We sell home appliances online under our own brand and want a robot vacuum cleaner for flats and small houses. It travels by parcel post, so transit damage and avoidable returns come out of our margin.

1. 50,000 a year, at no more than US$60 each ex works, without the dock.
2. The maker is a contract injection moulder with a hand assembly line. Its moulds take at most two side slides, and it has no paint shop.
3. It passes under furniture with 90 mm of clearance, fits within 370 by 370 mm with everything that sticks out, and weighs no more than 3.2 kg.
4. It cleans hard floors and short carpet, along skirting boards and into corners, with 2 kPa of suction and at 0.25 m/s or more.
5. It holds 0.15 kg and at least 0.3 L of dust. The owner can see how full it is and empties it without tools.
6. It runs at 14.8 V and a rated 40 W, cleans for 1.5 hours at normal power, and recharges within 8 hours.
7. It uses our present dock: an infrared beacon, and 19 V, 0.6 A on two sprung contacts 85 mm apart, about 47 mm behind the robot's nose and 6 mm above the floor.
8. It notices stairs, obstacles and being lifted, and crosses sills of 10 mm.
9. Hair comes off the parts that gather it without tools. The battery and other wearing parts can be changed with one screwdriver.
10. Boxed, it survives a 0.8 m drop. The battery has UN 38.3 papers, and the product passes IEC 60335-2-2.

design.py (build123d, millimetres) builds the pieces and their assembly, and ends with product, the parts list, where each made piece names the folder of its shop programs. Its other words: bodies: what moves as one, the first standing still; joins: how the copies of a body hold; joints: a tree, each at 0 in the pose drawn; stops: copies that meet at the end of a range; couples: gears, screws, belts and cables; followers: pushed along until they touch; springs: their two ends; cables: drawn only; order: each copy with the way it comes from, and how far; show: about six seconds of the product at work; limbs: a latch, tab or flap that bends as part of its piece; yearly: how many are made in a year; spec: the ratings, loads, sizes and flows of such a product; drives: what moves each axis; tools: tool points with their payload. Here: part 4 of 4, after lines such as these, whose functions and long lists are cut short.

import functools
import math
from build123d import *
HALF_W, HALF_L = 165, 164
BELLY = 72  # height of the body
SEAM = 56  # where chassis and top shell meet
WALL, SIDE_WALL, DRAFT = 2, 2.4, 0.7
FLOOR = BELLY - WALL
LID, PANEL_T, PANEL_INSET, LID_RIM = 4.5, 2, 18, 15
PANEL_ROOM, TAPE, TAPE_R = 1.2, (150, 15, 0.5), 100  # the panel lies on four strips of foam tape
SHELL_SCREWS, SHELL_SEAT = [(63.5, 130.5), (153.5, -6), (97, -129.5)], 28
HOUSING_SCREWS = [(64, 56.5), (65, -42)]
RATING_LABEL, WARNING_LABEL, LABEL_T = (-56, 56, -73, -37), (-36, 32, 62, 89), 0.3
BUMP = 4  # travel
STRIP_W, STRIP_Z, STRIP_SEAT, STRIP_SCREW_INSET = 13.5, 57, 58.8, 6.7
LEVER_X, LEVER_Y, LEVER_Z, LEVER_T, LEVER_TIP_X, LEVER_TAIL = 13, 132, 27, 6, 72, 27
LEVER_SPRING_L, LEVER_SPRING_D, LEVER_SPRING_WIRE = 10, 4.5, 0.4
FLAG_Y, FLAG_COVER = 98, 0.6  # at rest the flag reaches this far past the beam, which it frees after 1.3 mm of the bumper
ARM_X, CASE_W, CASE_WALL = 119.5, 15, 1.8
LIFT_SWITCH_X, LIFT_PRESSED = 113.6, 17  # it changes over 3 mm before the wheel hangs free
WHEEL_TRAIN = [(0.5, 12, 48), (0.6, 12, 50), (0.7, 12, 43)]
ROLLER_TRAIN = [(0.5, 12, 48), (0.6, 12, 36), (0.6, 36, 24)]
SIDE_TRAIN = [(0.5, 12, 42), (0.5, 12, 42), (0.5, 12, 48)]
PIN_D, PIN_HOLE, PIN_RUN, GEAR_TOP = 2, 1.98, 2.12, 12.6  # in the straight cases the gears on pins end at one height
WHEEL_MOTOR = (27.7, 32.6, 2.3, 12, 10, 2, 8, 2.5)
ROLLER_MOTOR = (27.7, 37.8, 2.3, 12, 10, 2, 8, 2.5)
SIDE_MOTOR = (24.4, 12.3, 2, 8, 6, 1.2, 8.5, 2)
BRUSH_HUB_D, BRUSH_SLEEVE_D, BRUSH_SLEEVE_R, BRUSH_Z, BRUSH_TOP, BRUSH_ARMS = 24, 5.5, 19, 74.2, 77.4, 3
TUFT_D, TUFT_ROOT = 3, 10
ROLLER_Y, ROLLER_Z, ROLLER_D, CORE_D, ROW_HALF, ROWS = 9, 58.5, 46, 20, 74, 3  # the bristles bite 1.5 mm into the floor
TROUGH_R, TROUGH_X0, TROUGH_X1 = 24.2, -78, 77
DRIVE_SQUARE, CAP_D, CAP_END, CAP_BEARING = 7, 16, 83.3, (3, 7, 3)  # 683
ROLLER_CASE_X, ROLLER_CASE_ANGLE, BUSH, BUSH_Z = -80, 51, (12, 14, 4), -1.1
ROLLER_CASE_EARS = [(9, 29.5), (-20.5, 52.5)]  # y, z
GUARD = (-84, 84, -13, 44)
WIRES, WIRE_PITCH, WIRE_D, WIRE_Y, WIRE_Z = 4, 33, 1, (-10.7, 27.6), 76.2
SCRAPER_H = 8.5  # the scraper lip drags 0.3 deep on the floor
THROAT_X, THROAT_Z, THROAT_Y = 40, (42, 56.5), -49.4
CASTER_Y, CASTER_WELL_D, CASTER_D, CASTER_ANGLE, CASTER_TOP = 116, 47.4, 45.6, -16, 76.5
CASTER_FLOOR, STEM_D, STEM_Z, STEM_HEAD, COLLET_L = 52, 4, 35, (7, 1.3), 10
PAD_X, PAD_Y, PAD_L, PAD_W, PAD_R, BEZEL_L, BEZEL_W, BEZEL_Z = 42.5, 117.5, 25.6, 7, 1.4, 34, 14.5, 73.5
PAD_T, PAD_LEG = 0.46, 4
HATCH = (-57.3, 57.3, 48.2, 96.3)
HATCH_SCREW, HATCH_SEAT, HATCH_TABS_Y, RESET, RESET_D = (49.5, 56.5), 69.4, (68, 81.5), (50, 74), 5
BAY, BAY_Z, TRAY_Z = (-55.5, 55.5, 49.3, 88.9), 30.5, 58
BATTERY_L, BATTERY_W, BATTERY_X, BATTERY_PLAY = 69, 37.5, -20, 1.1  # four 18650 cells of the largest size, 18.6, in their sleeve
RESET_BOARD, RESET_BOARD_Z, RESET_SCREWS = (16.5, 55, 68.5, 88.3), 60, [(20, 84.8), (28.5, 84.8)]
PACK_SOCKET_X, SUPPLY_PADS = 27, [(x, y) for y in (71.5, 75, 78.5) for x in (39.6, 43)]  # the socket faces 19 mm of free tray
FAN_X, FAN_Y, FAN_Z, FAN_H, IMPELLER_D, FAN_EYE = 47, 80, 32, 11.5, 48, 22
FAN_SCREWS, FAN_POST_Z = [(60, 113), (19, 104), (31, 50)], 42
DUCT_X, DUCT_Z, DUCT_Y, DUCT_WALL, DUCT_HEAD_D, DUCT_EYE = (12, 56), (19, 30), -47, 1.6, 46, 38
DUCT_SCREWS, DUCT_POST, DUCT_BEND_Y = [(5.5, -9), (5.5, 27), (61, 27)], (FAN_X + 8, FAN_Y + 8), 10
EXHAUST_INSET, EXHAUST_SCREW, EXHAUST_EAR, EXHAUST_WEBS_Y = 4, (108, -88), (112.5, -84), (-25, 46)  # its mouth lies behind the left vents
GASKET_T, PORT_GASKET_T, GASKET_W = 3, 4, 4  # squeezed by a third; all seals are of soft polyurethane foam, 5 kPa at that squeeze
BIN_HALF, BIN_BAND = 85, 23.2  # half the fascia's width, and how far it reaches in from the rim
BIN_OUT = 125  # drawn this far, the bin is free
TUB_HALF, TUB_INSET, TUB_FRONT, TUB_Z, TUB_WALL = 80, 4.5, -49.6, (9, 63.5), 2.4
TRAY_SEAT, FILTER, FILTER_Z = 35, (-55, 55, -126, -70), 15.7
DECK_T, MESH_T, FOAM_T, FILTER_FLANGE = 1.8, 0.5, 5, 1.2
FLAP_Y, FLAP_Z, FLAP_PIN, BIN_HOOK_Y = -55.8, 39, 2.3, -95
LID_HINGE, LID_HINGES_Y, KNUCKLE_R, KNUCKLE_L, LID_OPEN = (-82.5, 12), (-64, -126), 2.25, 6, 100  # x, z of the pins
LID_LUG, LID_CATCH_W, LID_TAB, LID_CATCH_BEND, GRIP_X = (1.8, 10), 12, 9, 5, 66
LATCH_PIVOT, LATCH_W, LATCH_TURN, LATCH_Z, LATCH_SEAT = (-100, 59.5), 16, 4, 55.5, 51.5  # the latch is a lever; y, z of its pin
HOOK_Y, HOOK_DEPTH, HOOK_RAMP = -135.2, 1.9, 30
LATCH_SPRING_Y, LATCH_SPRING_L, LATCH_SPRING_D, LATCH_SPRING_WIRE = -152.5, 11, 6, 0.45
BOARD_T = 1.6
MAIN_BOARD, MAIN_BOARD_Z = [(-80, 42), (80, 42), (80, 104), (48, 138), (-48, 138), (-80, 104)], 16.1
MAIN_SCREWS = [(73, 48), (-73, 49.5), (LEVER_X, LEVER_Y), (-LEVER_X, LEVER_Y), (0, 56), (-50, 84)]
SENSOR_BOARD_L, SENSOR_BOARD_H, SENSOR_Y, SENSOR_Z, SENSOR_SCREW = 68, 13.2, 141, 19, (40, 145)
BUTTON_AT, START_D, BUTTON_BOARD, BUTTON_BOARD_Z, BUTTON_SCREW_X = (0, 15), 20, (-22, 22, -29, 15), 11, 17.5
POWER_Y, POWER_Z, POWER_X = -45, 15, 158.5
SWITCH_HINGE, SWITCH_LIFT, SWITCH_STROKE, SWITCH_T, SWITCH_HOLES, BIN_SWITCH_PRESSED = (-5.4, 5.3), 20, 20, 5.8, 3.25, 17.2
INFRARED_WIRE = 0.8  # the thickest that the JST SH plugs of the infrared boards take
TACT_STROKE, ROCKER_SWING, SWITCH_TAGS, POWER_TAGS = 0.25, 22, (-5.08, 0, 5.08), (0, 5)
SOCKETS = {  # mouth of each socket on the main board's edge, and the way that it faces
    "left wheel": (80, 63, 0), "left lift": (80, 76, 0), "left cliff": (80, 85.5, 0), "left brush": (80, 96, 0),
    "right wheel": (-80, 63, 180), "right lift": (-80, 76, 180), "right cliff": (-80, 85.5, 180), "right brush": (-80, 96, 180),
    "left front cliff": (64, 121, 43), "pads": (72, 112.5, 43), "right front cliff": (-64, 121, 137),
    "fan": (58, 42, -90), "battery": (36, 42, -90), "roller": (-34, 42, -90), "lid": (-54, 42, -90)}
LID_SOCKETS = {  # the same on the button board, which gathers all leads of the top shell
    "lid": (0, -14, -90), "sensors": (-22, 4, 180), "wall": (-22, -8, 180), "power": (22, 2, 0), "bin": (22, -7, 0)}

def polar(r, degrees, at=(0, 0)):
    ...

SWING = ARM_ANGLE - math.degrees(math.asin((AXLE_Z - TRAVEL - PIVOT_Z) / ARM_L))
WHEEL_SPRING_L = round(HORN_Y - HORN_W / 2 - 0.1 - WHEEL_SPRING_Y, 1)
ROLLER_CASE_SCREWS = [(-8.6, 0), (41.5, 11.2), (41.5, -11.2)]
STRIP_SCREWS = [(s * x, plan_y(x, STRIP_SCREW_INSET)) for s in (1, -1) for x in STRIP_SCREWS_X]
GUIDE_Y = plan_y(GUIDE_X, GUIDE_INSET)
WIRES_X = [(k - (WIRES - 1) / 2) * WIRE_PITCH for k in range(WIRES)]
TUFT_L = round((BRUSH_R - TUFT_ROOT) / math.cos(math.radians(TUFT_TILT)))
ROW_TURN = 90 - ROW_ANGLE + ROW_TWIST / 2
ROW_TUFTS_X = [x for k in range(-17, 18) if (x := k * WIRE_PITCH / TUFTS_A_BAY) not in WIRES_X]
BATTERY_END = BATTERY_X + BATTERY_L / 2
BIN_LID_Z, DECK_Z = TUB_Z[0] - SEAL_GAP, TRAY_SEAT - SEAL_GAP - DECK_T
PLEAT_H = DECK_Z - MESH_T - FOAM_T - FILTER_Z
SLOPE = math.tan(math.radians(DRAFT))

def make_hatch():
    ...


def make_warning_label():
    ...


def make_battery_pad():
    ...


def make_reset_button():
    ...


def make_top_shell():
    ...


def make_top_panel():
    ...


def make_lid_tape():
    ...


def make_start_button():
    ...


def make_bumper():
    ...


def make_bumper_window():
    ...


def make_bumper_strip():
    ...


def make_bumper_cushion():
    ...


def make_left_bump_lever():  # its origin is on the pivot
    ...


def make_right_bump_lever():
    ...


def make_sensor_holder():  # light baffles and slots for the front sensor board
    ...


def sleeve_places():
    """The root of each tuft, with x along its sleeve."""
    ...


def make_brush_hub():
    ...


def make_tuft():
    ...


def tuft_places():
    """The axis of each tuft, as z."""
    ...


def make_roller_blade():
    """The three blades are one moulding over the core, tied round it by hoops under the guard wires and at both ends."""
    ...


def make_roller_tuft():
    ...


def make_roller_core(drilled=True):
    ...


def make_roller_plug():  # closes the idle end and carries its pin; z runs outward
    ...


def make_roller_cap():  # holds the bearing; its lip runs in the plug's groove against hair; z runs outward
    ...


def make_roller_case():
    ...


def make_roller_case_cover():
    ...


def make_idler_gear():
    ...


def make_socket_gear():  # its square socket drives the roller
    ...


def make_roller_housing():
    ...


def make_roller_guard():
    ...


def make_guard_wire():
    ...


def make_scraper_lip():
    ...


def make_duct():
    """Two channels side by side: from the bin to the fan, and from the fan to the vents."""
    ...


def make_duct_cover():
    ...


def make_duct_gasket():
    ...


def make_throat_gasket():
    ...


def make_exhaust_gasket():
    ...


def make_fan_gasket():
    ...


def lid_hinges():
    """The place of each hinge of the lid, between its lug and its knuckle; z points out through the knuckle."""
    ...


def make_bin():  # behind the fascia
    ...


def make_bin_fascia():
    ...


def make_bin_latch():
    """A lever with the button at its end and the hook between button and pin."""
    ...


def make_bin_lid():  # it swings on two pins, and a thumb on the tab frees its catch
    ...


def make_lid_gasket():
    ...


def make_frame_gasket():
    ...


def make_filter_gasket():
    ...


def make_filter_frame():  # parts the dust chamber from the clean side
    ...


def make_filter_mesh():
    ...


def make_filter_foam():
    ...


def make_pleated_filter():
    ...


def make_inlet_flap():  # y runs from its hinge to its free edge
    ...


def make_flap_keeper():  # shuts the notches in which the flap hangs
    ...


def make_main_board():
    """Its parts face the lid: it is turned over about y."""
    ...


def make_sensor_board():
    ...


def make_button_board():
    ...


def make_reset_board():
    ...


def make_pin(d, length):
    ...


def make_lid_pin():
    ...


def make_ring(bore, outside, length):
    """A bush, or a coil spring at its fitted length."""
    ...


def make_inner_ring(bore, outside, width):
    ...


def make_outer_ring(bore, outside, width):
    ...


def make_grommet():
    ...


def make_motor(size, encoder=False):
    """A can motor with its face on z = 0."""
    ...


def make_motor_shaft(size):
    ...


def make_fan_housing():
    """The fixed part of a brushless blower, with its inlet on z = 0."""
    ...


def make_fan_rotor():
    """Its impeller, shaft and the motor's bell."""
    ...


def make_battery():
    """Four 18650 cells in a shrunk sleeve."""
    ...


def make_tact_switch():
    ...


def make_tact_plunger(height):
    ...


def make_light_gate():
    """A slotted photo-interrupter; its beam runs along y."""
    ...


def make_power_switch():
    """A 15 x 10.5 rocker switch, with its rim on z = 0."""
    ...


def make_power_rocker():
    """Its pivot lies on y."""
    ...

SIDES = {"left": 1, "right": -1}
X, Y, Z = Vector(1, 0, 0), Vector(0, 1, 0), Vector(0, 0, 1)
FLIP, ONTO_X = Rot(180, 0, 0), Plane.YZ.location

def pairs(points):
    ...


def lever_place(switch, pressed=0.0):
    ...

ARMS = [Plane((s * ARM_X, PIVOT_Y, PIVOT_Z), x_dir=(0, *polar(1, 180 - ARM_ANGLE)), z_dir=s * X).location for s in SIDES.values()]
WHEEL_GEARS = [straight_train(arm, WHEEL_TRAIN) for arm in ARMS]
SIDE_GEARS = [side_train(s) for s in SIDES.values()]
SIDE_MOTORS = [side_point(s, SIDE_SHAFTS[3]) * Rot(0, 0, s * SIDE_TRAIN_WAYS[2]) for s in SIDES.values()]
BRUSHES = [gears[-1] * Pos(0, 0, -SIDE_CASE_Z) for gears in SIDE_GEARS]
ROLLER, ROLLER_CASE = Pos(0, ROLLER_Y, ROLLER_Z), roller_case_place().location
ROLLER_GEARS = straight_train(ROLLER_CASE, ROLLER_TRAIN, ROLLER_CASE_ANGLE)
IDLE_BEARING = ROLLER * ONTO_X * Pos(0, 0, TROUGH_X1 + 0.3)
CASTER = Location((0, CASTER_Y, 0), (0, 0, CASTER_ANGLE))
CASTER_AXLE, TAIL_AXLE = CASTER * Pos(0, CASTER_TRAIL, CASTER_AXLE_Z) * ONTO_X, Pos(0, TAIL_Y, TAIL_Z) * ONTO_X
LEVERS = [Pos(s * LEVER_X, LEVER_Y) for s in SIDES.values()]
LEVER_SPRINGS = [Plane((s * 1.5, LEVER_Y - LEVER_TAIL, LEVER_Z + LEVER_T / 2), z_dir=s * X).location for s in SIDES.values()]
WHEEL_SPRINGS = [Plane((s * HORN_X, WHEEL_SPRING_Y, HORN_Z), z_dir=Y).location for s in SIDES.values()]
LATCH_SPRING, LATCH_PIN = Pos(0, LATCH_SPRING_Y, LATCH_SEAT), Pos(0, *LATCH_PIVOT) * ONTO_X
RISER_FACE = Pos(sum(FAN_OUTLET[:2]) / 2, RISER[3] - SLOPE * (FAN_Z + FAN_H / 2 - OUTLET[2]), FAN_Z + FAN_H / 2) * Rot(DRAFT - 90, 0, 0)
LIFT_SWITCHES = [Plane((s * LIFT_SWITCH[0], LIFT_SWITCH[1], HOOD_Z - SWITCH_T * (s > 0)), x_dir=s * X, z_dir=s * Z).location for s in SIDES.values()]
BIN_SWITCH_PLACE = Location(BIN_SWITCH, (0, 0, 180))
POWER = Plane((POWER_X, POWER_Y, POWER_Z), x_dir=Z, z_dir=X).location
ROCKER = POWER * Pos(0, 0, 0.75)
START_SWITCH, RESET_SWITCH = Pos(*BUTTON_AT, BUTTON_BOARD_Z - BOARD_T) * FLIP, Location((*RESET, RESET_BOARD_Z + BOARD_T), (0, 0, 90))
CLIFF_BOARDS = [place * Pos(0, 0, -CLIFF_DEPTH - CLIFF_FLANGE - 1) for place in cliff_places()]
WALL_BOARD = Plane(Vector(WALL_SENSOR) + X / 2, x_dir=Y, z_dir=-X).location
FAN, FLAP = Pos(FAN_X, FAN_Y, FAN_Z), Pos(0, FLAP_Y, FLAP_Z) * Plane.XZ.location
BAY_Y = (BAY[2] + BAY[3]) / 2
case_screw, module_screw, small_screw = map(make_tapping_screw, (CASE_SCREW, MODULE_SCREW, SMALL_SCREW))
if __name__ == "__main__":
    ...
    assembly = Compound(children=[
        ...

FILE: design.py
        *[brush * make_brush_hub() for brush in BRUSHES],  # Brush hub
        *[brush * place * make_tuft() for brush in BRUSHES for place in sleeve_places()],  # Bristle tuft

        Location() * make_roller_housing(),  # Roller housing-1
        *[Pos(x, y, ROLLER_Z + 3) * case_screw for x, y in pairs(HOUSING_SCREWS)],  # Roller housing screw
        ROLLER_CASE * make_roller_case(),  # Roller gear case-1
        ROLLER_CASE * make_roller_case_cover(),  # Roller gear cover-1
        *[ROLLER_CASE * Pos(*point, CASE_W) * small_screw for point in ROLLER_CASE_SCREWS],  # Roller cover screw
        *[Pos(ROLLER_CASE_X - CASE_WALL, y, z) * ONTO_X * FLIP * module_screw for y, z in ROLLER_CASE_EARS],  # Roller case screw
        ROLLER_CASE * make_motor(ROLLER_MOTOR),  # Roller motor-1
        ROLLER_GEARS[0] * make_motor_shaft(ROLLER_MOTOR),  # Roller motor shaft-1
        ROLLER_GEARS[2] * make_idler_gear(),  # Idler gear-1
        ROLLER_GEARS[2] * Pos(0, 0, 1) * make_pin(PIN_D, 14),  # Idler pin-1
        ROLLER_GEARS[3] * make_socket_gear(),  # Socket gear-1
        ROLLER_GEARS[3] * Pos(0, 0, BUSH_Z) * make_ring(*BUSH),  # Socket bush-1
        ROLLER * make_roller_core(),  # Roller core-1
        ROLLER * Rot(ROW_TURN - 90, 0, 0) * make_roller_blade(),  # Roller blade-1
        *[ROLLER * place * make_roller_tuft() for place in tuft_places()],  # Roller tuft
        ROLLER * ONTO_X * make_roller_plug(),  # Roller plug-1
        ROLLER * ONTO_X * Pos(0, 0, ROW_HALF - 4.2) * make_pin(CAP_BEARING[0], 12),  # Roller pin-1
        IDLE_BEARING * make_outer_ring(*CAP_BEARING),  # Roller bearing outer ring-1
        IDLE_BEARING * make_inner_ring(*CAP_BEARING),  # Roller bearing inner ring-1
        ROLLER * ONTO_X * make_roller_cap(),  # Roller cap-1
        Location() * make_roller_guard(),  # Roller guard-1
        *[Pos(x, 0) * make_guard_wire() for x in WIRES_X],  # Guard wire
        Pos(0, GUARD[2] + 1.2, BELLY - 0.2 + SCRAPER_H / 2) * Plane.XZ.location * make_scraper_lip(),  # Scraper lip-1

        FAN * make_fan_housing(),  # Fan housing-1
        FAN * make_fan_rotor(),  # Fan rotor-1
        *[Pos(x, y, FAN_POST_Z - 4.5) * make_grommet() for x, y in FAN_SCREWS],  # Fan grommet
        *[Pos(x, y, FAN_POST_Z - 4.5) * make_ring(3, 4, 4.5) for x, y in FAN_SCREWS],  # Fan spacer
        *[Pos(x, y, FAN_POST_Z - 4.5) * FLIP * case_screw for x, y in FAN_SCREWS],  # Fan screw
        Location() * make_duct(),  # Air duct-1
        Location() * make_duct_cover(),  # Duct cover-1
        *[Pos(x, y, DUCT_Z[1] - 1.8) * FLIP * module_screw for x, y in (*DUCT_SCREWS, EXHAUST_SCREW)],  # Duct screw
        RISER_FACE * make_exhaust_gasket(),  # Exhaust gasket-1
        Pos(FAN_X, FAN_Y, DUCT_Z[1]) * make_fan_gasket(),  # Fan gasket-1
        Pos(0, DUCT_Y) * Plane.XZ.location * make_duct_gasket(),  # Duct gasket-1
        Pos(0, THROAT_Y + SLOPE * ROLLER_Z) * Rot(90 + DRAFT, 0, 0) * make_throat_gasket(),  # Throat gasket-1

        Location() * make_bin(),  # Bin-1
        Location() * make_bin_fascia(),  # Bin fascia-1
        Location() * make_bin_latch(),  # Bin latch-1
        LATCH_PIN * Pos(0, 0, -13) * make_pin(PIN_D, 26),  # Latch pin-1
        LATCH_SPRING * make_ring(LATCH_SPRING_D - 2 * LATCH_SPRING_WIRE, LATCH_SPRING_D, LATCH_SPRING_L),  # Latch spring-1
        FLAP * make_inlet_flap(),  # Inlet flap-1
        Location() * make_flap_keeper(),  # Flap keeper-1
        Location() * make_filter_frame(),  # Filter frame-1
        Pos(0, 0, DECK_Z + DECK_T) * make_frame_gasket(),  # Frame gasket-1
        Pos(0, 0, FILTER_Z + PLEAT_H + FOAM_T) * make_filter_mesh(),  # Filter mesh-1
        Pos(0, 0, FILTER_Z + PLEAT_H) * make_filter_foam(),  # Filter foam-1
        Pos(0, 0, FILTER_Z) * make_pleated_filter(),  # Pleated filter-1
        Pos(0, 0, FILTER_Z + FILTER_FLANGE) * make_filter_gasket(),  # Filter gasket-1
        Location() * make_bin_lid(),  # Bin lid-1
        *[place * Pos(0, 0, -KNUCKLE_L) * make_lid_pin() for place in lid_hinges()],  # Lid pin
        Pos(0, 0, BIN_LID_Z) * make_lid_gasket(),  # Lid gasket-1

        LEVERS[0] * make_left_bump_lever(),  # Left bump lever-1
        LEVERS[1] * make_right_bump_lever(),  # Right bump lever-1
        *[place * make_ring(LEVER_SPRING_D - 2 * LEVER_SPRING_WIRE, LEVER_SPRING_D, LEVER_SPRING_L) for place in LEVER_SPRINGS],  # Bump spring
        Pos(0, 0, MAIN_BOARD_Z) * Rot(0, 180, 0) * make_main_board(),  # Main board-1
        *[Pos(x, y, MAIN_BOARD_Z) * make_light_gate() for x, y in pairs([(LEVER_X, FLAG_Y)])],  # Light gate
        *[Pos(x, y, MAIN_BOARD_Z - BOARD_T) * FLIP * module_screw for x, y in MAIN_SCREWS],  # Main board screw
        Location() * make_bumper(),  # Bumper-1
        Location() * make_bumper_window(),  # Bumper window-1
        Location() * make_bumper_cushion(),  # Bumper cushion-1
        Location() * make_bumper_strip(),  # Bumper strip-1
        *[Pos(x, y, STRIP_SEAT) * small_screw for x, y in STRIP_SCREWS],  # Strip screw

        Location() * make_top_shell(),  # Top shell-1
        *[Rot(0, 0, 90 * k) * Pos(TAPE_R, 0, PANEL_T) * make_lid_tape() for k in range(4)],  # Lid tape
        Location() * make_top_panel(),  # Lid panel-1
        *[Pos(x, y, SHELL_SEAT) * case_screw for x, y in pairs(SHELL_SCREWS)],  # Shell screw
        Pos(*BUTTON_AT, BUTTON_BOARD_Z) * Rot(0, 180, 0) * make_button_board(),  # Button board-1
        *[Pos(x, y, BUTTON_BOARD_Z) * small_screw for x, y in pairs([(BUTTON_SCREW_X, BUTTON_AT[1])])],  # Button board screw
        START_SWITCH * make_tact_switch(),  # Start switch-1
        START_SWITCH * make_tact_plunger(5),  # Start plunger-1
        Pos(*BUTTON_AT) * make_start_button(),  # Start button-1
        Location() * make_sensor_holder(),  # Sensor holder-1
        Plane((0, SENSOR_Y, SENSOR_Z - SENSOR_BOARD_H / 2), x_dir=-X, z_dir=Y).location * make_sensor_board(),  # Sensor board-1
        *[Pos(x, y, SENSOR_Z + 1.8) * small_screw for x, y in pairs([SENSOR_SCREW])],  # Sensor holder screw
        POWER * make_power_switch(),  # Power switch-1
        ROCKER * Rot(0, -ROCKER_SWING / 2, 0) * make_power_rocker(),  # Power rocker-1

        Pos(BATTERY_X, BAY_Y, BAY_Z) * make_battery(),  # Battery-1
        Pos(BATTERY_X, BAY_Y, FLOOR - GASKET_T) * make_battery_pad(),  # Battery pad-1
        Pos(0, 0, RESET_BOARD_Z) * make_reset_board(),  # Reset board-1
        *[Pos(x, y, RESET_BOARD_Z + BOARD_T) * small_screw for x, y in RESET_SCREWS],  # Reset board screw
        RESET_SWITCH * make_tact_switch(),  # Reset switch-1
        RESET_SWITCH * make_tact_plunger(7),  # Reset plunger-1
        RESET_SWITCH * Pos(0, 0, 4) * make_reset_button(),  # Reset button-1
        Location() * make_hatch(),  # Hatch-1
        Pos(0, 0, BELLY - LABEL_T) * make_warning_label(),  # Warning label-1
        Pos(*HATCH_SCREW, HATCH_SEAT) * module_screw,  # Hatch screw-1
    ])


# The product

BLACK, GLOSS, NATURAL, IVORY = "#2b2c30 plastic", "#17181b plastic", "#f1efe6 plastic", "#e4dcc3 plastic"
CORE_COLOURS = ("red", "black", "yellow", "white", "blue", "green", "orange", "grey")


def made(name, material, finish, **more):
    return {name: {"folder": name.lower().replace(" ", "_"), "material": material, "finish": finish, **more}}


def bought(what, *names, **more):
    return {name: {"bought": what, **more} for name in names}


def motor_unit(name, what, size, grams):
    threads = [{"male": False, "d": size[7], "pitch": 0.4 if size[7] == 2 else 0.45, "from": [0, s * size[6], 0], "to": [0, s * size[6], -3.5]} for s in (1, -1)]
    return {**bought(what, name, material="steel", finish="zinc steel", grams=grams, threads=threads), **bought(what, f"{name} shaft", material="steel", finish="steel")}


def copies(name, count, group=0):
    return [f"{name}-{group * count + k + 1}" for k in range(count)]


def spot(place, x=0.0, y=0.0, z=0.0):
    return [round(c, 3) for c in (place * Pos(x, y, z)).position]


def joint(name, on, place, axis, kind="hinge", **more):
    return {"name": name, "type": kind, "on": on, "moves": name, "at": spot(place), "axis": list(axis), **more}


def step(names, way=None, travel=40, **more):
    return {"put": [names] if isinstance(names, str) else names, **({"from": list(way), "travel": travel} if way else {}), **more}


def group(name, way, travel, *steps, **more):
    return [{"group": name, "steps": list(steps)}, step(f"@{name}", way, travel, **more)]


def gearing(train, joints, gears):
    """The couples of a train; joints and gears are listed from the motor on."""
    return [{"follows": joints[k], "drive": joints[k + 1], "ratio": -stage[2] / stage[1], "between": gears[k:k + 2]} for k, stage in enumerate(train)][::-1]


def harness(d, cores, side, *points, ends=None, twist=None, body="frame"):
    """Wires of diameter d side by side along the points; ends are their terminals, core by core, if they don't end in a plug.

    At the point whose index is twist they stand on edge, in a half turn that brings pin 1 to pin 1."""
    route, rows = [Vector(p) for p in points], []
    for n, (before, here, after) in enumerate(zip(route[:1] + route, route, route[1:] + route[-1:])):
        way = (after - before).normalized()
        level = Z.cross(way)
        side = (level * math.copysign(1, level.dot(side)) if level.length > 0.7 else side - way * way.dot(side)).normalized()
        across, side = (way.cross(side), -side) if n == twist else (side, side)
        rows.append([[round(c, 1) for c in here + across * d * (k - (cores - 1) / 2)] for k in range(cores)])
    if ends:
        rows.append(ends)
    return [{"d": d, "finish": f"{colour} plastic", "through": [["frame", p] for p in wire[:-1]] + [[body, wire[-1]]]} for wire, colour in zip(zip(*rows), 2 * CORE_COLOURS)]


def plug_way(socket, z, aside=0):
    x, y, way = socket
    return [(*polar(run, way, polar(aside, way + 90, (x, y))), z) for run in (-4, 5)]


def lead(socket, d, cores, *points, aside=0, **more):
    """A harness that is plugged into the main board; a single wire starts at its own pin, aside of the socket's middle."""
    return harness(d, cores, Vector(*polar(1, SOCKETS[socket][2] + 90)), *plug_way(SOCKETS[socket], MAIN_BOARD_Z - BOARD_T - 2.4, aside), *points, **more)


def lid_lead(socket, d, cores, *points, **more):
    """A harness that is plugged into the button board, and stays with the top shell."""
    return harness(d, cores, Vector(*polar(1, LID_SOCKETS[socket][2] + 90)), *plug_way(LID_SOCKETS[socket], BUTTON_BOARD_Z + 2.2), *points, **more)


def infrared_plug(board):
    return spot(board, 0, -8, -9), spot(board, 0, -8.4, -3.5), spot(board, 0, -4.2, -1.5)


def motor_tags(place, size):
    """The marked tag, then the other; with plus on the marked one the shaft turns anticlockwise, as seen from its end."""
    return [spot(place, s * size[0] / 3, 0, -size[1] - 2) for s in (1, -1)]


def switch_tags(place):
    return [spot(place, x, -5, SWITCH_T / 2) for x in SWITCH_TAGS[:2]]


pieces = {
    **made("Chassis", "ABS", BLACK), **made("Hatch", "ABS", BLACK), **made("Top shell", "ABS", BLACK), **made("Lid panel", "ABS", BLACK), **made("Start button", "ABS", GLOSS),
    **made("Reset button", "TPE", "#d9463e rubber"), **made("Rating label", "PET", "#1e1f22 plastic"), **made("Warning label", "PET", "#9a9ba0 plastic"),
    **made("Lid tape", "foam", "dark grey foam"), **made("Battery pad", "foam", "dark grey foam"), **made("Charging pad", "brass C260", "nickel", set=True), **made("Cliff lens", "PC", GLOSS),
    **made("Cliff holder", "ABS", BLACK), **made("Nose weight", "mild steel S235", "zinc steel"),
    **made("Caster body", "acetal (POM)", GLOSS), **made("Caster roller", "PA6", BLACK), **made("Caster stem", "cold-heading steel C10C", "zinc steel"), **made("Rear roller", "acetal (POM)", BLACK),
    **made("Left arm", "PA6-GF30", BLACK), **made("Right arm", "PA6-GF30", BLACK), **made("Arm cover", "PA6-GF30", BLACK),
    **made("Motor pinion", "acetal (POM)", NATURAL), **made("First gear", "PA6", IVORY), **made("Second gear", "acetal (POM)", NATURAL), **made("Axle gear", "PA6", IVORY),
    **made("Wheel hub", "ABS", BLACK), **made("Tyre", "TPE", "#cfcdc0 rubber"), **made("Left wheel housing", "ABS", BLACK), **made("Right wheel housing", "ABS", BLACK),
    **made("Wheel spring", "spring steel", "steel"), **made("Bump spring", "spring steel", "steel"), **made("Latch spring", "stainless steel 304", "stainless steel"),
    **made("Left side gear case", "acetal (POM)", BLACK), **made("Right side gear case", "acetal (POM)", BLACK),
    **made("Left side gear lid", "acetal (POM)", BLACK), **made("Right side gear lid", "acetal (POM)", BLACK),
    **made("Side pinion", "acetal (POM)", NATURAL), **made("First side gear", "PA6", IVORY), **made("Second side gear", "acetal (POM)", NATURAL), **made("Brush shaft", "PA6", IVORY),
    **made("Felt washer", "felt", "grey felt"), **made("Brush hub", "PP", BLACK),
    **made("Roller housing", "ABS", GLOSS), **made("Roller gear case", "PA6-GF30", BLACK), **made("Roller gear cover", "PA6-GF30", BLACK),
    **made("Idler gear", "acetal (POM)", NATURAL), **made("Socket gear", "PA6", IVORY), **made("Roller core", "ABS", "#55585c plastic"), **made("Roller blade", "TPE", "#1b1c1f rubber"),
    **made("Roller plug", "ABS", "#55585c plastic"), **made("Roller cap", "acetal (POM)", BLACK), **made("Roller guard", "ABS", BLACK),
    **made("Guard wire", "stainless steel 304", "stainless steel"), **made("Scraper lip", "rubber", "black rubber"),
    **made("Air duct", "ABS", BLACK), **made("Duct cover", "ABS", BLACK),
    **made("Fan gasket", "foam", "dark grey foam"), **made("Duct gasket", "foam", "dark grey foam"), **made("Throat gasket", "foam", "dark grey foam"), **made("Exhaust gasket", "foam", "dark grey foam"),
    **made("Bin", "PC", "clear"), **made("Bin fascia", "PC", "clear"), **made("Bin lid", "PC", "clear"), **made("Bin latch", "ABS", "#f5824f plastic"),
    **made("Lid gasket", "foam", "dark grey foam"), **made("Frame gasket", "foam", "dark grey foam"), **made("Filter gasket", "foam", "dark grey foam"),
    **made("Inlet flap", "PP", BLACK), **made("Flap keeper", "PC", "clear"), **made("Filter frame", "ABS", BLACK), **made("Filter mesh", "fabric", "white fabric"), **made("Filter foam", "foam", "dark grey foam"),
    **made("Left bump lever", "acetal (POM)", NATURAL), **made("Right bump lever", "acetal (POM)", NATURAL), **made("Sensor holder", "ABS", BLACK),
    **made("Bumper", "ABS", "#3d4045 plastic"), **made("Bumper window", "PC", GLOSS), **made("Bumper strip", "ABS", "#3d4045 plastic"), **made("Bumper cushion", "TPE", "#3d4045 rubber"),
    **made("Main board", "FR4", "green"), **made("Sensor board", "FR4", "green"), **made("Button board", "FR4", "green"), **made("Reset board", "FR4", "green"), **made("Infrared board", "FR4", "green"),

    **bought("TAPPING 2.9x13", "Shell screw", "Roller housing screw", "Fan screw", finish="blackened steel"), **bought("TAPPING 2.9x32", "Weight screw"), **bought("TAPPING 2.9x6.5", "Anchor screw"), **bought("TAPPING 2x10", "Switch screw"),
    **bought("TAPPING 2.6x8", "Wheel screw", "Wheel housing screw", "Side case screw", "Roller case screw", "Duct screw", "Main board screw", "Hatch screw", finish="blackened steel"),
    **bought("TAPPING 2.2x6.5", "Cliff screw", "Arm screw", "Side lid screw", "Roller cover screw", "Strip screw", "Button board screw", "Sensor holder screw", "Reset board screw", finish="blackened steel"),
    **bought("ISO7045 M2.5x5", "Motor screw"), **bought("ISO7045 M2x4", "Side motor screw"),  # both with a locking patch on the thread
    **bought("ISO7089 M3", "Anchor washer"), **bought("spacer sleeve 3 x 4 x 4.5", "Fan spacer", material="brass C260", finish="brass"),
    **bought("hinge pin 2 x 12, straight knurl on one half", "Lid pin", material="stainless steel 304", finish="stainless steel"),
    **bought("ISO2338 2x12", "Side pin"), **bought("ISO2338 2x14", "First pin", "Idler pin"), **bought("ISO2338 2x16", "Second pin"),
    **bought("ISO2338 2x26", "Caster axle", "Latch pin"), **bought("ISO2338 2x36", "Rear axle"), **bought("ISO2338 3x12", "Roller pin"),
    **bought("BEARING 688", "Wheel bearing outer ring", "Wheel bearing inner ring"), **bought("BEARING 683", "Roller bearing outer ring", "Roller bearing inner ring"),
    **bought("sintered bronze bush 12 x 14 x 4", "Socket bush", material="sintered bronze", finish="bronze"),
    **motor_unit("Wheel motor", "brushed DC motor 365 with Hall encoder, 12 V, 4800 rpm, 6 W", WHEEL_MOTOR, 62),
    **motor_unit("Roller motor", "small brushed DC motor 385, 12 V, 9500 rpm", ROLLER_MOTOR, 75),
    **motor_unit("Side motor", "small brushed DC motor 300, 12 V, 7400 rpm", SIDE_MOTOR, 21.6),
    **bought("brushless suction motor with fan and driver, 14.4 V 20 W, 20000 rpm", "Fan housing", material="PBT-GF30", finish="black plastic", grams=72),
    **bought("brushless suction motor with fan and driver, 14.4 V 20 W, 20000 rpm", "Fan rotor", material="steel", finish="zinc steel", grams=30),
    **bought("anti-vibration grommet 9 x 4.5, bore 4", "Fan grommet", material="rubber", finish="black rubber"),
    **bought("Li-ion battery pack 4S1P 18650, 14.8 V 2600 mAh, with protection and thermistor", "Battery", finish="blue plastic", grams=213),
    **bought("lever microswitch KW10, 12.8 x 5.8, 1 A", "Microswitch", material="PBT-GF30", finish="black plastic", grams=0.5),
    **bought("lever microswitch KW10, 12.8 x 5.8, 1 A", "Microswitch lever", material="stainless steel 304", finish="stainless steel", grams=0.1),
    **bought("tactile switch 6 x 6 x 5, SMD, 50 mA", "Start switch", "Start plunger", material="PA6", finish="black plastic"),
    **bought("tactile switch 6 x 6 x 7, SMD, 50 mA", "Reset switch", "Reset plunger", material="PA6", finish="black plastic"),
    **bought("rocker switch 15 x 10.5, 6 A", "Power switch", "Power rocker", material="PA6", finish="black plastic"),
    **bought("slotted photo-interrupter, 3 mm gap", "Light gate", material="PC", finish="black plastic"),
    **bought(f"bundle of nylon bristles, {TUFT_D} x {TUFT_L}", "Bristle tuft", material="PA6", finish="#85878a plastic", flexible=True),
    **bought("tuft of nylon bristles with wire staple, 2.5 x 16", "Roller tuft", material="PA6", finish="#101012 plastic", flexible=True, grams=0.08),
    **bought("pleated filter element E11, 110 x 56 x 11, with flange", "Pleated filter", material="card", finish="white paper", grams=14),
}

RETRACTED = round(SWING, 2)
ROLLER_TUFTS = copies("Roller tuft", ROWS * len(ROW_TUFTS_X))
ROLLER_JOINTS, ROLLER_WHEELS = ["roller motor", "roller first gear", "roller idler", "roller"], ["Motor pinion-3", "First gear-3", "Idler gear-1", "Socket gear-1"]
bodies = {
    "frame": ["Chassis-1"],
    "caster": ["Caster body-1", "Caster axle-1"], "caster roller": ["Caster roller-1"], "rear roller": ["Rear roller-1"],
    "roller": ["Socket gear-1", "Roller core-1", "Roller plug-1", "Roller pin-1", "Roller bearing inner ring-1", "Roller blade-1", *ROLLER_TUFTS],
    "roller motor": ["Roller motor shaft-1", "Motor pinion-3"], "roller first gear": ["First gear-3"], "roller idler": ["Idler gear-1"], "fan": ["Fan rotor-1"],
    "bumper": ["Bumper-1", "Bumper window-1", "Bumper cushion-1", "Bumper strip-1", *copies("Strip screw", len(STRIP_SCREWS))],
    "bin": ["Bin-1", "Bin fascia-1", "Latch pin-1", "Latch spring-1", "Filter frame-1", "Filter mesh-1", "Filter foam-1", "Pleated filter-1",
            "Flap keeper-1", "Frame gasket-1", "Filter gasket-1", *copies("Lid pin", 2)],
    "bin lid": ["Bin lid-1", "Lid gasket-1"], "latch": ["Bin latch-1"], "flap": ["Inlet flap-1"], "bin switch": ["Microswitch lever-3"],
    "start": ["Start button-1", "Start plunger-1"], "reset": ["Reset button-1", "Reset plunger-1"], "power": ["Power rocker-1"],
}
joints = [
    joint("caster", "frame", CASTER * Pos(0, 0, CASTER_FLOOR), Z), joint("caster roller", "caster", CASTER_AXLE, polar(1, CASTER_ANGLE) + (0,)), joint("rear roller", "frame", TAIL_AXLE, X),
    *[joint(name, "frame", place, X) for name, place in zip(ROLLER_JOINTS, ROLLER_GEARS)], joint("fan", "frame", FAN, -Z),
    joint("bumper", "frame", Pos(0, GUIDE_Y, SEAM), -Y, "slide", range=[0, BUMP]),  # a knock on one corner also turns it about the other peg
    joint("bin", "frame", Pos(0, BIN_HOOK_Y, TUB_Z[1]), -Y, "slide", range=[0, BIN_OUT], comes_out=True, after={"latch": LATCH_TURN}, holds_by=["Bin latch-1", "Chassis-1"]),
    joint("bin lid", "bin", lid_hinges()[0], Y, range=[0, LID_OPEN], after={"latch": LATCH_TURN, "bin": BIN_OUT, "lid catch": LID_CATCH_BEND}, holds_by=["Bin lid-1", "Bin-1"], lifted=True),
    joint("latch", "bin", LATCH_PIN, X, range=[0, LATCH_TURN]), joint("flap", "bin", FLAP, X, range=[0, 60], holds_by="load"),
    joint("bin switch", "frame", lever_place(BIN_SWITCH_PLACE), -Z, range=[-BIN_SWITCH_PRESSED, SWITCH_STROKE - BIN_SWITCH_PRESSED]),
    joint("start", "frame", START_SWITCH, Z, "slide", range=[0, TACT_STROKE]), joint("reset", "frame", RESET_SWITCH, -Z, "slide", range=[0, TACT_STROKE]),
    joint("power", "frame", ROCKER, -Y, range=[0, ROCKER_SWING], holds_by=["Power rocker-1", "Power switch-1"]),
]
joins = [
    ["Rating label-1", "Chassis-1", "glue"], ["Warning label-1", "Hatch-1", "glue"], ["Battery pad-1", "Hatch-1", "glue"], *[[name, other, "glue"] for name in copies("Lid tape", 4) for other in ("Top shell-1", "Lid panel-1")],
    ["Caster stem-1", "Chassis-1", "snap"], ["Caster axle-1", "Caster body-1", "snap"], ["Rear axle-1", "Chassis-1", "snap"],
    ["Motor pinion-3", "Roller motor shaft-1", "press"], *[[name, "Roller gear case-1", "press"] for name in ("First pin-3", "Idler pin-1", "Socket bush-1")],
    ["Roller blade-1", "Roller core-1", "overmould"], *[[name, "Roller core-1", "press"] for name in ROLLER_TUFTS], ["Roller plug-1", "Roller core-1", "glue"],
    ["Roller pin-1", "Roller plug-1", "press"], ["Roller bearing inner ring-1", "Roller pin-1", "press"], ["Roller bearing outer ring-1", "Roller cap-1", "press"],
    *[[name, "Roller guard-1", "glue"] for name in copies("Guard wire", WIRES)], ["Scraper lip-1", "Roller guard-1", "glue"], ["Roller guard-1", "Roller housing-1", "snap"],
    ["Duct cover-1", "Air duct-1", "weld"], ["Fan gasket-1", "Air duct-1", "glue"], ["Duct gasket-1", "Air duct-1", "glue"], ["Exhaust gasket-1", "Air duct-1", "glue"], ["Throat gasket-1", "Roller housing-1", "glue"],  # the weld is ultrasonic
    *[[name, "Fan housing-1", "snap"] for name in copies("Fan grommet", len(FAN_SCREWS))],
    ["Bin fascia-1", "Bin-1", "glue"], ["Latch pin-1", "Bin-1", "snap"], *[[name, "Bin-1", "press"] for name in copies("Lid pin", 2)], ["Filter mesh-1", "Filter frame-1", "glue"], ["Flap keeper-1", "Bin-1", "glue"],
    ["Lid gasket-1", "Bin lid-1", "glue"], ["Frame gasket-1", "Filter frame-1", "glue"], ["Filter gasket-1", "Pleated filter-1", "glue"],
    ["Bumper window-1", "Bumper-1", "glue"], ["Bumper cushion-1", "Bumper-1", "glue"],
    ["Start button-1", "Start plunger-1", "press"], ["Start switch-1", "Button board-1", "solder"], ["Reset button-1", "Reset plunger-1", "press"], ["Reset switch-1", "Reset board-1", "solder"],
    ["Power switch-1", "Top shell-1", "snap"], ["Infrared board-5", "Top shell-1", "glue"], *[[f"Cliff lens-{k + 1}", f"Cliff holder-{k + 1}", "glue"] for k in range(4)],
]
stops = [
    *[{"joint": "bumper", "at": end, "between": [name, "Chassis-1"]} for end, name in ((0, "Bumper strip-1"), (BUMP, "Bumper-1"))], {"joint": "bin", "at": 0, "between": ["Bin-1", "Chassis-1"]},
    {"joint": "latch", "at": 0, "between": ["Bin latch-1", "Bin fascia-1"]}, {"joint": "latch", "at": LATCH_TURN, "between": ["Bin latch-1", "Bin-1"]},
    {"joint": "flap", "at": 0, "between": ["Inlet flap-1", "Bin-1"]},
]
limbs = [{"name": "lid catch", "of": "Bin lid-1", "box": [[TUB_HALF + 0.5, BIN_HOOK_Y - LID_CATCH_W, BIN_LID_Z + 0.5], [BIN_HALF, BIN_HOOK_Y + LID_CATCH_W, TRAY_SEAT]],
          "at": [TUB_HALF + LID_LUG[0] + 1, BIN_HOOK_Y, BIN_LID_Z], "axis": list(Y), "range": [0, LID_CATCH_BEND]}]
couples = gearing(ROLLER_TRAIN, ROLLER_JOINTS, ROLLER_WHEELS)
followers = [{"joint": "bin switch", "between": ["Microswitch lever-3", "Bin-1"], "toward": -1}]
springs = [{"copy": "Latch spring-1", "from": ["bin", spot(LATCH_SPRING)], "to": ["latch", spot(LATCH_SPRING, z=LATCH_SPRING_L)]}]
drives = [
    {"joint": "roller", "by": ["Roller motor-1", "Roller motor shaft-1"], "rated": 0.05, "peak": 0.2, "speed": 7100},
    {"joint": "fan", "by": ["Fan housing-1", "Fan rotor-1"], "rated": 0.007, "peak": 0.015, "speed": 120000},
]
wheel_steps, side_steps, lever_steps, brush_steps, side_leads = [], [], [], [], []

for k, (side, s) in enumerate(SIDES.items()):
    one = lambda name: f"{name}-{k + 1}"
    own = lambda name: f"{side.title()} {name}-1"
    arm, out = f"{side} arm", s * X
    outer_rings, inner_rings = copies("Wheel bearing outer ring", 2, k), copies("Wheel bearing inner ring", 2, k)
    tufts, side_pins = copies("Bristle tuft", BRUSH_ARMS, k), copies("Side pin", 2, k)
    wheel_joints = [f"{side} {name}" for name in ("wheel motor", "first gear", "second gear", "wheel")]
    wheel_gears = [one(name) for name in ("Motor pinion", "First gear", "Second gear", "Axle gear")]
    brush_joints = [f"{side} {name}" for name in ("brush motor", "first brush gear", "second brush gear", "brush")]
    brush_gears = [one(name) for name in ("Side pinion", "First side gear", "Second side gear", "Brush shaft")]

    bodies[arm] = [own("arm"), *map(one, ("Arm cover", "Wheel motor", "First pin", "Second pin")), *outer_rings, *copies("Arm screw", 3, k), *copies("Motor screw", 2, k)]
    bodies |= {name: [gear] for name, gear in zip(wheel_joints + brush_joints, wheel_gears + brush_gears)}
    bodies[wheel_joints[0]].append(one("Wheel motor shaft"))
    bodies[wheel_joints[-1]] += [*map(one, ("Wheel hub", "Tyre", "Wheel screw")), *inner_rings]
    bodies[brush_joints[0]].append(one("Side motor shaft"))
    bodies[brush_joints[-1]] += [one("Brush hub"), *tufts]
    bodies |= {f"{side} lift switch": [one("Microswitch lever")], f"{side} bump lever": [own("bump lever")]}

    joints += [joint(arm, "frame", ARMS[k], X, range=[0, RETRACTED]), *[joint(name, arm, place, X) for name, place in zip(wheel_joints, WHEEL_GEARS[k])],
               *[joint(name, "frame", place, s * Z) for name, place in zip(brush_joints, SIDE_GEARS[k])],
               joint(f"{side} lift switch", "frame", lever_place(LIFT_SWITCHES[k]), -s * Z, range=[-LIFT_PRESSED, SWITCH_STROKE - LIFT_PRESSED]),
               joint(f"{side} bump lever", "frame", LEVERS[k] * Pos(0, 0, LEVER_Z), -s * Z, range=[0, 5])]
    joins += [[one("Charging pad"), "Chassis-1", "stake"],
              [one("Light gate"), "Main board-1", "solder"],
              [one("Motor pinion"), one("Wheel motor shaft"), "press"], [one("Side pinion"), one("Side motor shaft"), "press"], [one("Tyre"), one("Wheel hub"), "overmould"],
              *[[name, own("arm"), "press"] for name in (one("First pin"), one("Second pin"), *outer_rings)], [inner_rings[0], one("Axle gear"), "press"],  # the other ring slides on
              *[[name, own("side gear case"), "press"] for name in side_pins], [one("Brush hub"), one("Brush shaft"), "snap"], *[[name, one("Brush hub"), "overmould"] for name in tufts]]
    stops += [{"joint": arm, "at": end, "between": [own("arm"), own("wheel housing")]} for end in (0, RETRACTED)]
    couples += gearing(WHEEL_TRAIN, wheel_joints, wheel_gears) + gearing(SIDE_TRAIN, brush_joints, brush_gears)
    followers += [{"joint": f"{side} lift switch", "between": [one("Microswitch lever"), own("arm")], "toward": -1},
                  {"joint": f"{side} bump lever", "between": [own("bump lever"), "Bumper-1"], "toward": -1}]
    springs += [{"copy": one("Wheel spring"), "from": ["frame", spot(WHEEL_SPRINGS[k])], "to": [arm, spot(WHEEL_SPRINGS[k], z=WHEEL_SPRING_L)]},
                {"copy": one("Bump spring"), "from": ["frame", spot(LEVER_SPRINGS[k])], "to": [f"{side} bump lever", spot(LEVER_SPRINGS[k], z=LEVER_SPRING_L)]}]
    drives += [{"joint": wheel_joints[-1], "by": [one("Wheel motor"), one("Wheel motor shaft")], "rated": 0.27, "peak": 0.8, "speed": 480},
               {"joint": brush_joints[-1], "by": [one("Side motor"), one("Side motor shaft")], "rated": 0.025, "peak": 0.1, "speed": 900}]

    wheel_steps += group(f"{side} wheel module", -Z, 110,
        step(own("arm")), step([outer_rings[0], inner_rings[0]], out), step([outer_rings[1], inner_rings[1]], -out), step([one("First pin"), one("Second pin")], out),
        step([one("Wheel motor"), one("Wheel motor shaft")], -out), step(copies("Motor screw", 2, k), out), *[step(wheel_gears[n], out) for n in (0, 3, 1, 2)],
        step(one("Arm cover"), out), step(copies("Arm screw", 3, k), out),
        *group(f"{side} wheel", -out, 50, step(one("Wheel hub")), step(one("Tyre"), -out)), step(one("Wheel screw"), -out),
        step(own("wheel housing"), (0, *polar(1, -90 - SWING / 2)), 90, turn={"at": spot(ARMS[k]), "axis": list(X), "angle": -SWING / 2}),
        step([one("Microswitch"), one("Microswitch lever")], -Z), step(one("Switch screw"), -Z), step(one("Wheel spring"), -Z), step(one("Anchor washer"), -Z), step(one("Anchor screw"), -Z)) + [step(copies("Wheel housing screw", 3, k), -Z, 60)]
    side_steps += group(f"{side} side drive", -Z, 70,
        step(own("side gear case")), step(side_pins, Z), step([one("Side motor"), one("Side motor shaft")], -Z), step(copies("Side motor screw", 2, k), Z),
        *[step(gear, Z) for gear in brush_gears], step(own("side gear lid"), Z), step(copies("Side lid screw", 2, k), Z)) + [step(copies("Side case screw", 2, k), -Z, 60)]
    lever_steps += group(f"{side} lever", -Z, 40, step(own("bump lever")), step(one("Bump spring"), -out, 15))
    brush_steps += [step(one("Felt washer"), Z), *group(f"{side} side brush", Z, 40, step(one("Brush hub")), *[step(tuft, Plane(BRUSHES[k] * place).x_dir, 15) for tuft, place in zip(tufts, sleeve_places())])]

    mirror_x = lambda *points: [(s * x, y, z) for x, y, z in points]
    side_leads += [
        *lead(f"{side} wheel", 1.1, 5, *mirror_x((91, 65, 17), (86, 62, 23), (84.3, 59, 29.6)), body=arm),
        *lead(f"{side} lift", 1, 2, *mirror_x((93, 72, 11), (95, 50, 12), (102, 39, 14), (109, 37, 16.5)), ends=switch_tags(LIFT_SWITCHES[k])[::s]),
        *lead(f"{side} cliff", INFRARED_WIRE, 4, *mirror_x((105, 89, 14), (124, 88, 25), (141, 72, 30), (148, 48, 35), (149, 28, 37)), *infrared_plug(CLIFF_BOARDS[2 + k])),
        *lead(f"{side} brush", 1.3, 2, *mirror_x((94, 99, 17), (93, 106, 27)), ends=motor_tags(SIDE_MOTORS[k], SIDE_MOTOR)[::s]),  # poled against each other, so that both brushes sweep inward
        *lead(f"{side} front cliff", INFRARED_WIRE, 4, *mirror_x((73, 127, 17), (69, 122.5, 20), (57, 124, 21), (44, 126, 25), (38, 127, 37)), *infrared_plug(CLIFF_BOARDS[k]), twist=5 if s < 0 else None)]

robot_steps = [
    step("Chassis-1"), step(copies("Charging pad", 2), Z, 20),
    *[item for k in range(1, 5) for item in (*group(f"cliff sensor {k}", -Z, 70, step(f"Cliff holder-{k}"), step(f"Cliff lens-{k}", Z)), step(f"Infrared board-{k}", -Z, 70), step(f"Cliff screw-{k}", -Z, 70))],
    step("Nose weight-1", -Z, 60), step("Weight screw-1", -Z),
    *group("caster", Z, 50, step("Caster body-1"), step("Caster stem-1", Z), *group("caster roller", Z, 30, step("Caster axle-1"), step("Caster roller-1", (*polar(1, CASTER_ANGLE), 0)))),
    *group("rear roller", Z, 20, step("Rear axle-1"), step("Rear roller-1", X)),
    *group("roller housing", -Z, 90, step("Roller housing-1"), step("Throat gasket-1", -Y),
           *group("roller drive", -X, 60, step("Roller gear case-1"), step("Socket bush-1", -X), step(["First pin-3", "Idler pin-1"], -X),
                  step(["Roller motor-1", "Roller motor shaft-1"], X), step(copies("Motor screw", 2, 2), -X), *[step(gear, -X) for gear in ROLLER_WHEELS],
                  step("Roller gear cover-1", -X), step(copies("Roller cover screw", 3), -X)), step(copies("Roller case screw", 2), -X)),
    step(copies("Roller housing screw", 4), Z),
    *group("reset", Z, 40, step("Reset board-1"), step(["Reset switch-1", "Reset plunger-1"], Z), step("Reset button-1", Z)), step(copies("Reset board screw", 2), Z),
    *side_steps, *wheel_steps,
    *group("fan", -Z, 60, step(["Fan housing-1", "Fan rotor-1"]), step(copies("Fan grommet", 3), Z, 15), step(copies("Fan spacer", 3), Z, 15)), step(copies("Fan screw", 3), -Z, 60),
    *group("duct", -Z, 40, step("Air duct-1"), step("Duct cover-1", -Z), step("Fan gasket-1", Z), step("Duct gasket-1", -Y), step("Exhaust gasket-1", Y)), step(copies("Duct screw", 4), -Z),
    *lever_steps,
    *group("main board", -Z, 30, step("Main board-1"), step(copies("Light gate", 2), Z)), step(copies("Main board screw", len(MAIN_SCREWS)), -Z),
    *group("top", -Z, 80, step("Top shell-1"), step(copies("Lid tape", 4), -Z), step("Lid panel-1", -Z), step(["Power switch-1", "Power rocker-1"], X), step(["Microswitch-3", "Microswitch lever-3"], Z, 60), step("Switch screw-3", Z, 60), step("Infrared board-5", Z, 60),
           *group("button", Z, 70, step("Button board-1"), step(["Start switch-1", "Start plunger-1"], -Z), step("Start button-1", -Z)), step(copies("Button board screw", 2), Z, 60),
           *group("front sensors", Z, 60, step("Sensor holder-1"), step("Sensor board-1", -Z)), step(copies("Sensor holder screw", 2), Z, 60)),
    step(copies("Shell screw", 6), Z, 70),
    *group("bumper", Y, 140, step("Bumper-1"), step("Bumper window-1", -Z), step("Bumper cushion-1", Y, 110)), step("Bumper strip-1", Z), step(copies("Strip screw", len(STRIP_SCREWS)), Z),
    *group("roller", None, 0, step("Roller core-1"), step("Roller blade-1", X, 170),
           *[step(name, Plane(place).z_dir, 15) for name, place in zip(ROLLER_TUFTS, tuft_places())],
           step("Roller plug-1", X), step("Roller pin-1", X),
           *group("roller cap", X, 30, step("Roller cap-1"), step(["Roller bearing outer ring-1", "Roller bearing inner ring-1"], -X)),
           turn={"at": [TROUGH_X0 - 3, ROLLER_Y, ROLLER_Z], "axis": list(-Y), "angle": 8}, path=[[7, 0, 1], [0, 0.9, 6], [0, 0, 60]]),
    *group("guard", None, 0, step("Roller guard-1"), step(copies("Guard wire", WIRES), Z), step("Scraper lip-1", -Y),
           turn={"at": [0, GUARD[2], BELLY], "axis": list(X), "angle": 21}, path=[[0, 2.5, 1], [0, 0, 40]]),
    *brush_steps,
    step("Battery-1", Z, 70),
    *group("hatch", None, 0, step("Hatch-1"), step("Battery pad-1", -Z), step("Warning label-1", Z),
           turn={"at": [HATCH[0], BAY_Y, FLOOR], "axis": list(-Y), "angle": 8}, path=[[4, 0, 0.6], [0, 0, 40]]),
    step("Hatch screw-1", Z), step("Rating label-1", Z, 10),
]
order = [
    step("Bin-1"), step("Latch spring-1", Z), *group("latch", Z, 40, step("Latch pin-1"), step("Bin latch-1", X)), step("Inlet flap-1", -Z, 70), step("Flap keeper-1", -Z, 70),
    *group("filter", -Z, 50, step("Filter frame-1"), step("Frame gasket-1", Z), step("Filter mesh-1", -Z), step("Filter foam-1", -Z),
           *group("filter element", -Z, 40, step("Pleated filter-1"), step("Filter gasket-1", Z))),
    *group("bin lid", -Z, 40, step("Bin lid-1"), step("Lid gasket-1", Z)), step("Lid pin-1", Y, 15), step("Lid pin-2", -Y, 15), step("Bin fascia-1", Z, 80),
    *group("robot", Y, 130, *robot_steps, aside={"Bin latch-1": [0, 0, -HOOK_DEPTH - 0.1]}),
]

product = {
    "name": "Robot vacuum cleaner",
    "yearly": 50000,
    "pieces": pieces, "bodies": bodies, "joins": joins, "joints": joints, "stops": stops, "couples": couples,
    "limbs": limbs, "followers": followers, "springs": springs, "drives": drives,
    "tools": [{"on": "Bin-1", "at": [0, BIN_HOOK_Y, SEAM], "payload_kg": 0.15}],  # the dust
    # Rails. Battery: 4S Li-ion, 12 to 16.8 V; 2.7 A at the rated 40 W, 6.6 A with every motor at its limit. It runs by the reset board ("battery") on
    #   Micro-Fit plugs with two 5 A contacts a pole, through an 8 A fuse and the main MOSFET, which the rocker switch ("power") opens: that cuts all drives.
    #   Dock: 19 V 0.6 A at the two pads ("pads"), through a blocking diode to a CN3704 charger: 0.5 A, then 16.8 V within 1 %, and it ends the charge itself.
    #   It lies ahead of the main MOSFET and runs on the dock's voltage, so it wakes a flat pack with a trickle; off the dock it sleeps on under 0.1 mA.
    #   The controller stops it when the pack is hot or cold, and with the rocker off it doesn't charge.
    #   Logic: 3.3 V 0.6 A from the AP63203 step-down converter; all infrared emitters have a pulsed branch of it, and their receivers the steady rail.
    # Wheel motors: a DRV8870 each, limited to 0.85 A; their Hall encoders go to the STM32's timers ("left wheel", "right wheel").
    # Roller motor: a MOSFET with diode and shunt, cut off by the controller at 2.5 A ("roller", a 3 A plug).
    # Side motors: the same, cut off at 0.25 A, with a resettable fuse behind that against the 0.5 A of a stall ("left brush", "right brush").
    # Fan: its own driver on the battery rail, 1.4 A, with speed and tacho lines ("fan"). There are no brakes.
    # Cliff sensors go to the converter's inputs ("... cliff"), and are read lit and dark, which takes daylight out; lift switches ("... lift") go to inputs
    #   with pull-ups. The bumper's light gates sit on the main board.
    # The top shell's leads end on the button board: dock receivers and proximity pairs ("sensors"), "wall", "bin" and "power". One lead ("lid") joins it to the
    #   main board; it is long enough to be plugged with the shell lying beside the chassis, and is folded between roller housing and battery bay.
    "cables": [
        *side_leads,
        *harness(1.3, 5, Y, (BATTERY_END, 55, 60), (28, 55, 60), (33, 55, 63.5), (29, 55.5, 67.5), (PACK_SOCKET_X, 59, 66.5), (PACK_SOCKET_X, 63, 64), (PACK_SOCKET_X, RESET_BOARD[2] + 4, 64)),
        *lead("battery", 1.3, 6, (31, 33, 15), (18, 36, 16), (10, 39, 21), (8, 40, 32), (14, 41, 46), (32, 41, 50), (40, 48, 51.5), (40.7, 55, 54), (40.7, 58, 61), (40.7, 63, 65), (41.3, 69, 65),
              ends=[(x, y, RESET_BOARD_Z + BOARD_T) for x, y in SUPPLY_PADS[::-1]]),
        *lead("pads", 1.3, 1, (83, 120, 20), (74, 120, 34), (58, 121, 52), (PAD_X + 10, PAD_Y, FLOOR - PAD_T), aside=-1),  # the left pad is minus
        *lead("pads", 1.3, 1, (81, 121, 20), (72, 122, 34), (52, 122, 42), (26, 124.5, 44), (-26, 124.5, 44), (-50, 126, 47), (-54, 125, 66), (-PAD_X - 10, PAD_Y + 2, 68), (-PAD_X - 10, PAD_Y, FLOOR - PAD_T), aside=1),
        *lead("roller", 1.5, 2, (-35, 22, 17), (-32, -2, 19), (-28, -14, 21), ends=motor_tags(ROLLER_CASE, ROLLER_MOTOR)[::-1]),
        *lead("fan", 1.3, 4, (50, 27, 15), (20, 25, 16.5), (4, 32, 19), (1, 35, 27), (3, 35, 34), (14, 35, 36), (44, 41, 38), (51, 48, 45.5), (50, 62.3, 45.2)),
        *lead("lid", 0.9, 14, (-58, 29, 13), (-68, 27, 14), (-84, 30, 14), (-88, 31, 18), (-84, 32, 22), (-14, 35, 22), (-10, 35, 26), (-14, 35, 30), (-84, 35, 30), (-88, 35, 34), (-84, 35, 38),
              (-34, 35, 38), (-21, 30, 34), (-13, 15, 27), (-6, -10, 24), (0, -22, 22), (0, -25, 17), *plug_way(LID_SOCKETS["lid"], BUTTON_BOARD_Z + 2.2)[::-1]),
        *lid_lead("power", 1, 2, (50, -2, 10), (82, -22, 7), (110, POWER_Y + 3, 9), (132, POWER_Y, 16), ends=[spot(POWER, x, 0, -16.5) for x in POWER_TAGS]),
        *lid_lead("bin", 1, 2, (32, -14, 12), (24, -28, 10), (0, -33, 9), (-10, -33, 12), ends=switch_tags(BIN_SWITCH_PLACE)),
        *lid_lead("wall", INFRARED_WIRE, 4, (-38, -4, 10), (-56, 0, 7.5), (-84, 44, 7.2), (-104, 55, 7), (-124, 62, 7.2), (-138, 60, 9), (-139.6, 55, 17), *infrared_plug(WALL_BOARD)[1:]),
        *lid_lead("sensors", 0.9, 8, (-32, 11, 10), (-33, 26, 7), (-44, 40, 6.6), (-58, 70, 6.6), (-60, 104, 6.6), (-56, 112, 6.6), (-48, 122, 6.8), (-14, 123, 7.5), (-3, 126, 9), (0, 131, 10.9), (0, SENSOR_Y - 2, 10.9), twist=2),
    ],
    "order": order,
    "show": [
        {"move": {"left arm": RETRACTED, "right arm": RETRACTED, "caster": 196}, "seconds": 1},
        {"move": {"left wheel": 720, "right wheel": 720, "left brush": 1080, "right brush": 1080, "roller": 2880, "fan": 7200, "caster roller": -2520}, "seconds": 2.5, "steady": True},
        {"move": {"bumper": BUMP}, "seconds": 0.3},
        {"move": {"bumper": 0, "left wheel": 360, "right wheel": 1080, "left brush": 1440, "right brush": 1440, "roller": 3960, "fan": 10080, "caster": 106}, "seconds": 1},
        {"move": {"latch": LATCH_TURN}, "seconds": 0.3}, {"move": {"bin": 90}, "seconds": 0.7}, {"move": {"bin": 0}, "seconds": 0.6}, {"move": {"latch": 0}, "seconds": 0.2},
    ],
    "spec": {"size": [2 * HALF_W, 2 * HALF_L, None], "grams": 2600,
             "volts": 14.8, "watts": 40, "run_hours": 1.5,
             "flows": [{"of": "air", "bar": 0.02, "in": [0, ROLLER_Y - TROUGH_R - 5, sum(THROAT_Z) / 2], "out": [143, -82, sum(DUCT_Z) / 2], "open": {"flap": 60}, "bore": 7}]},
}
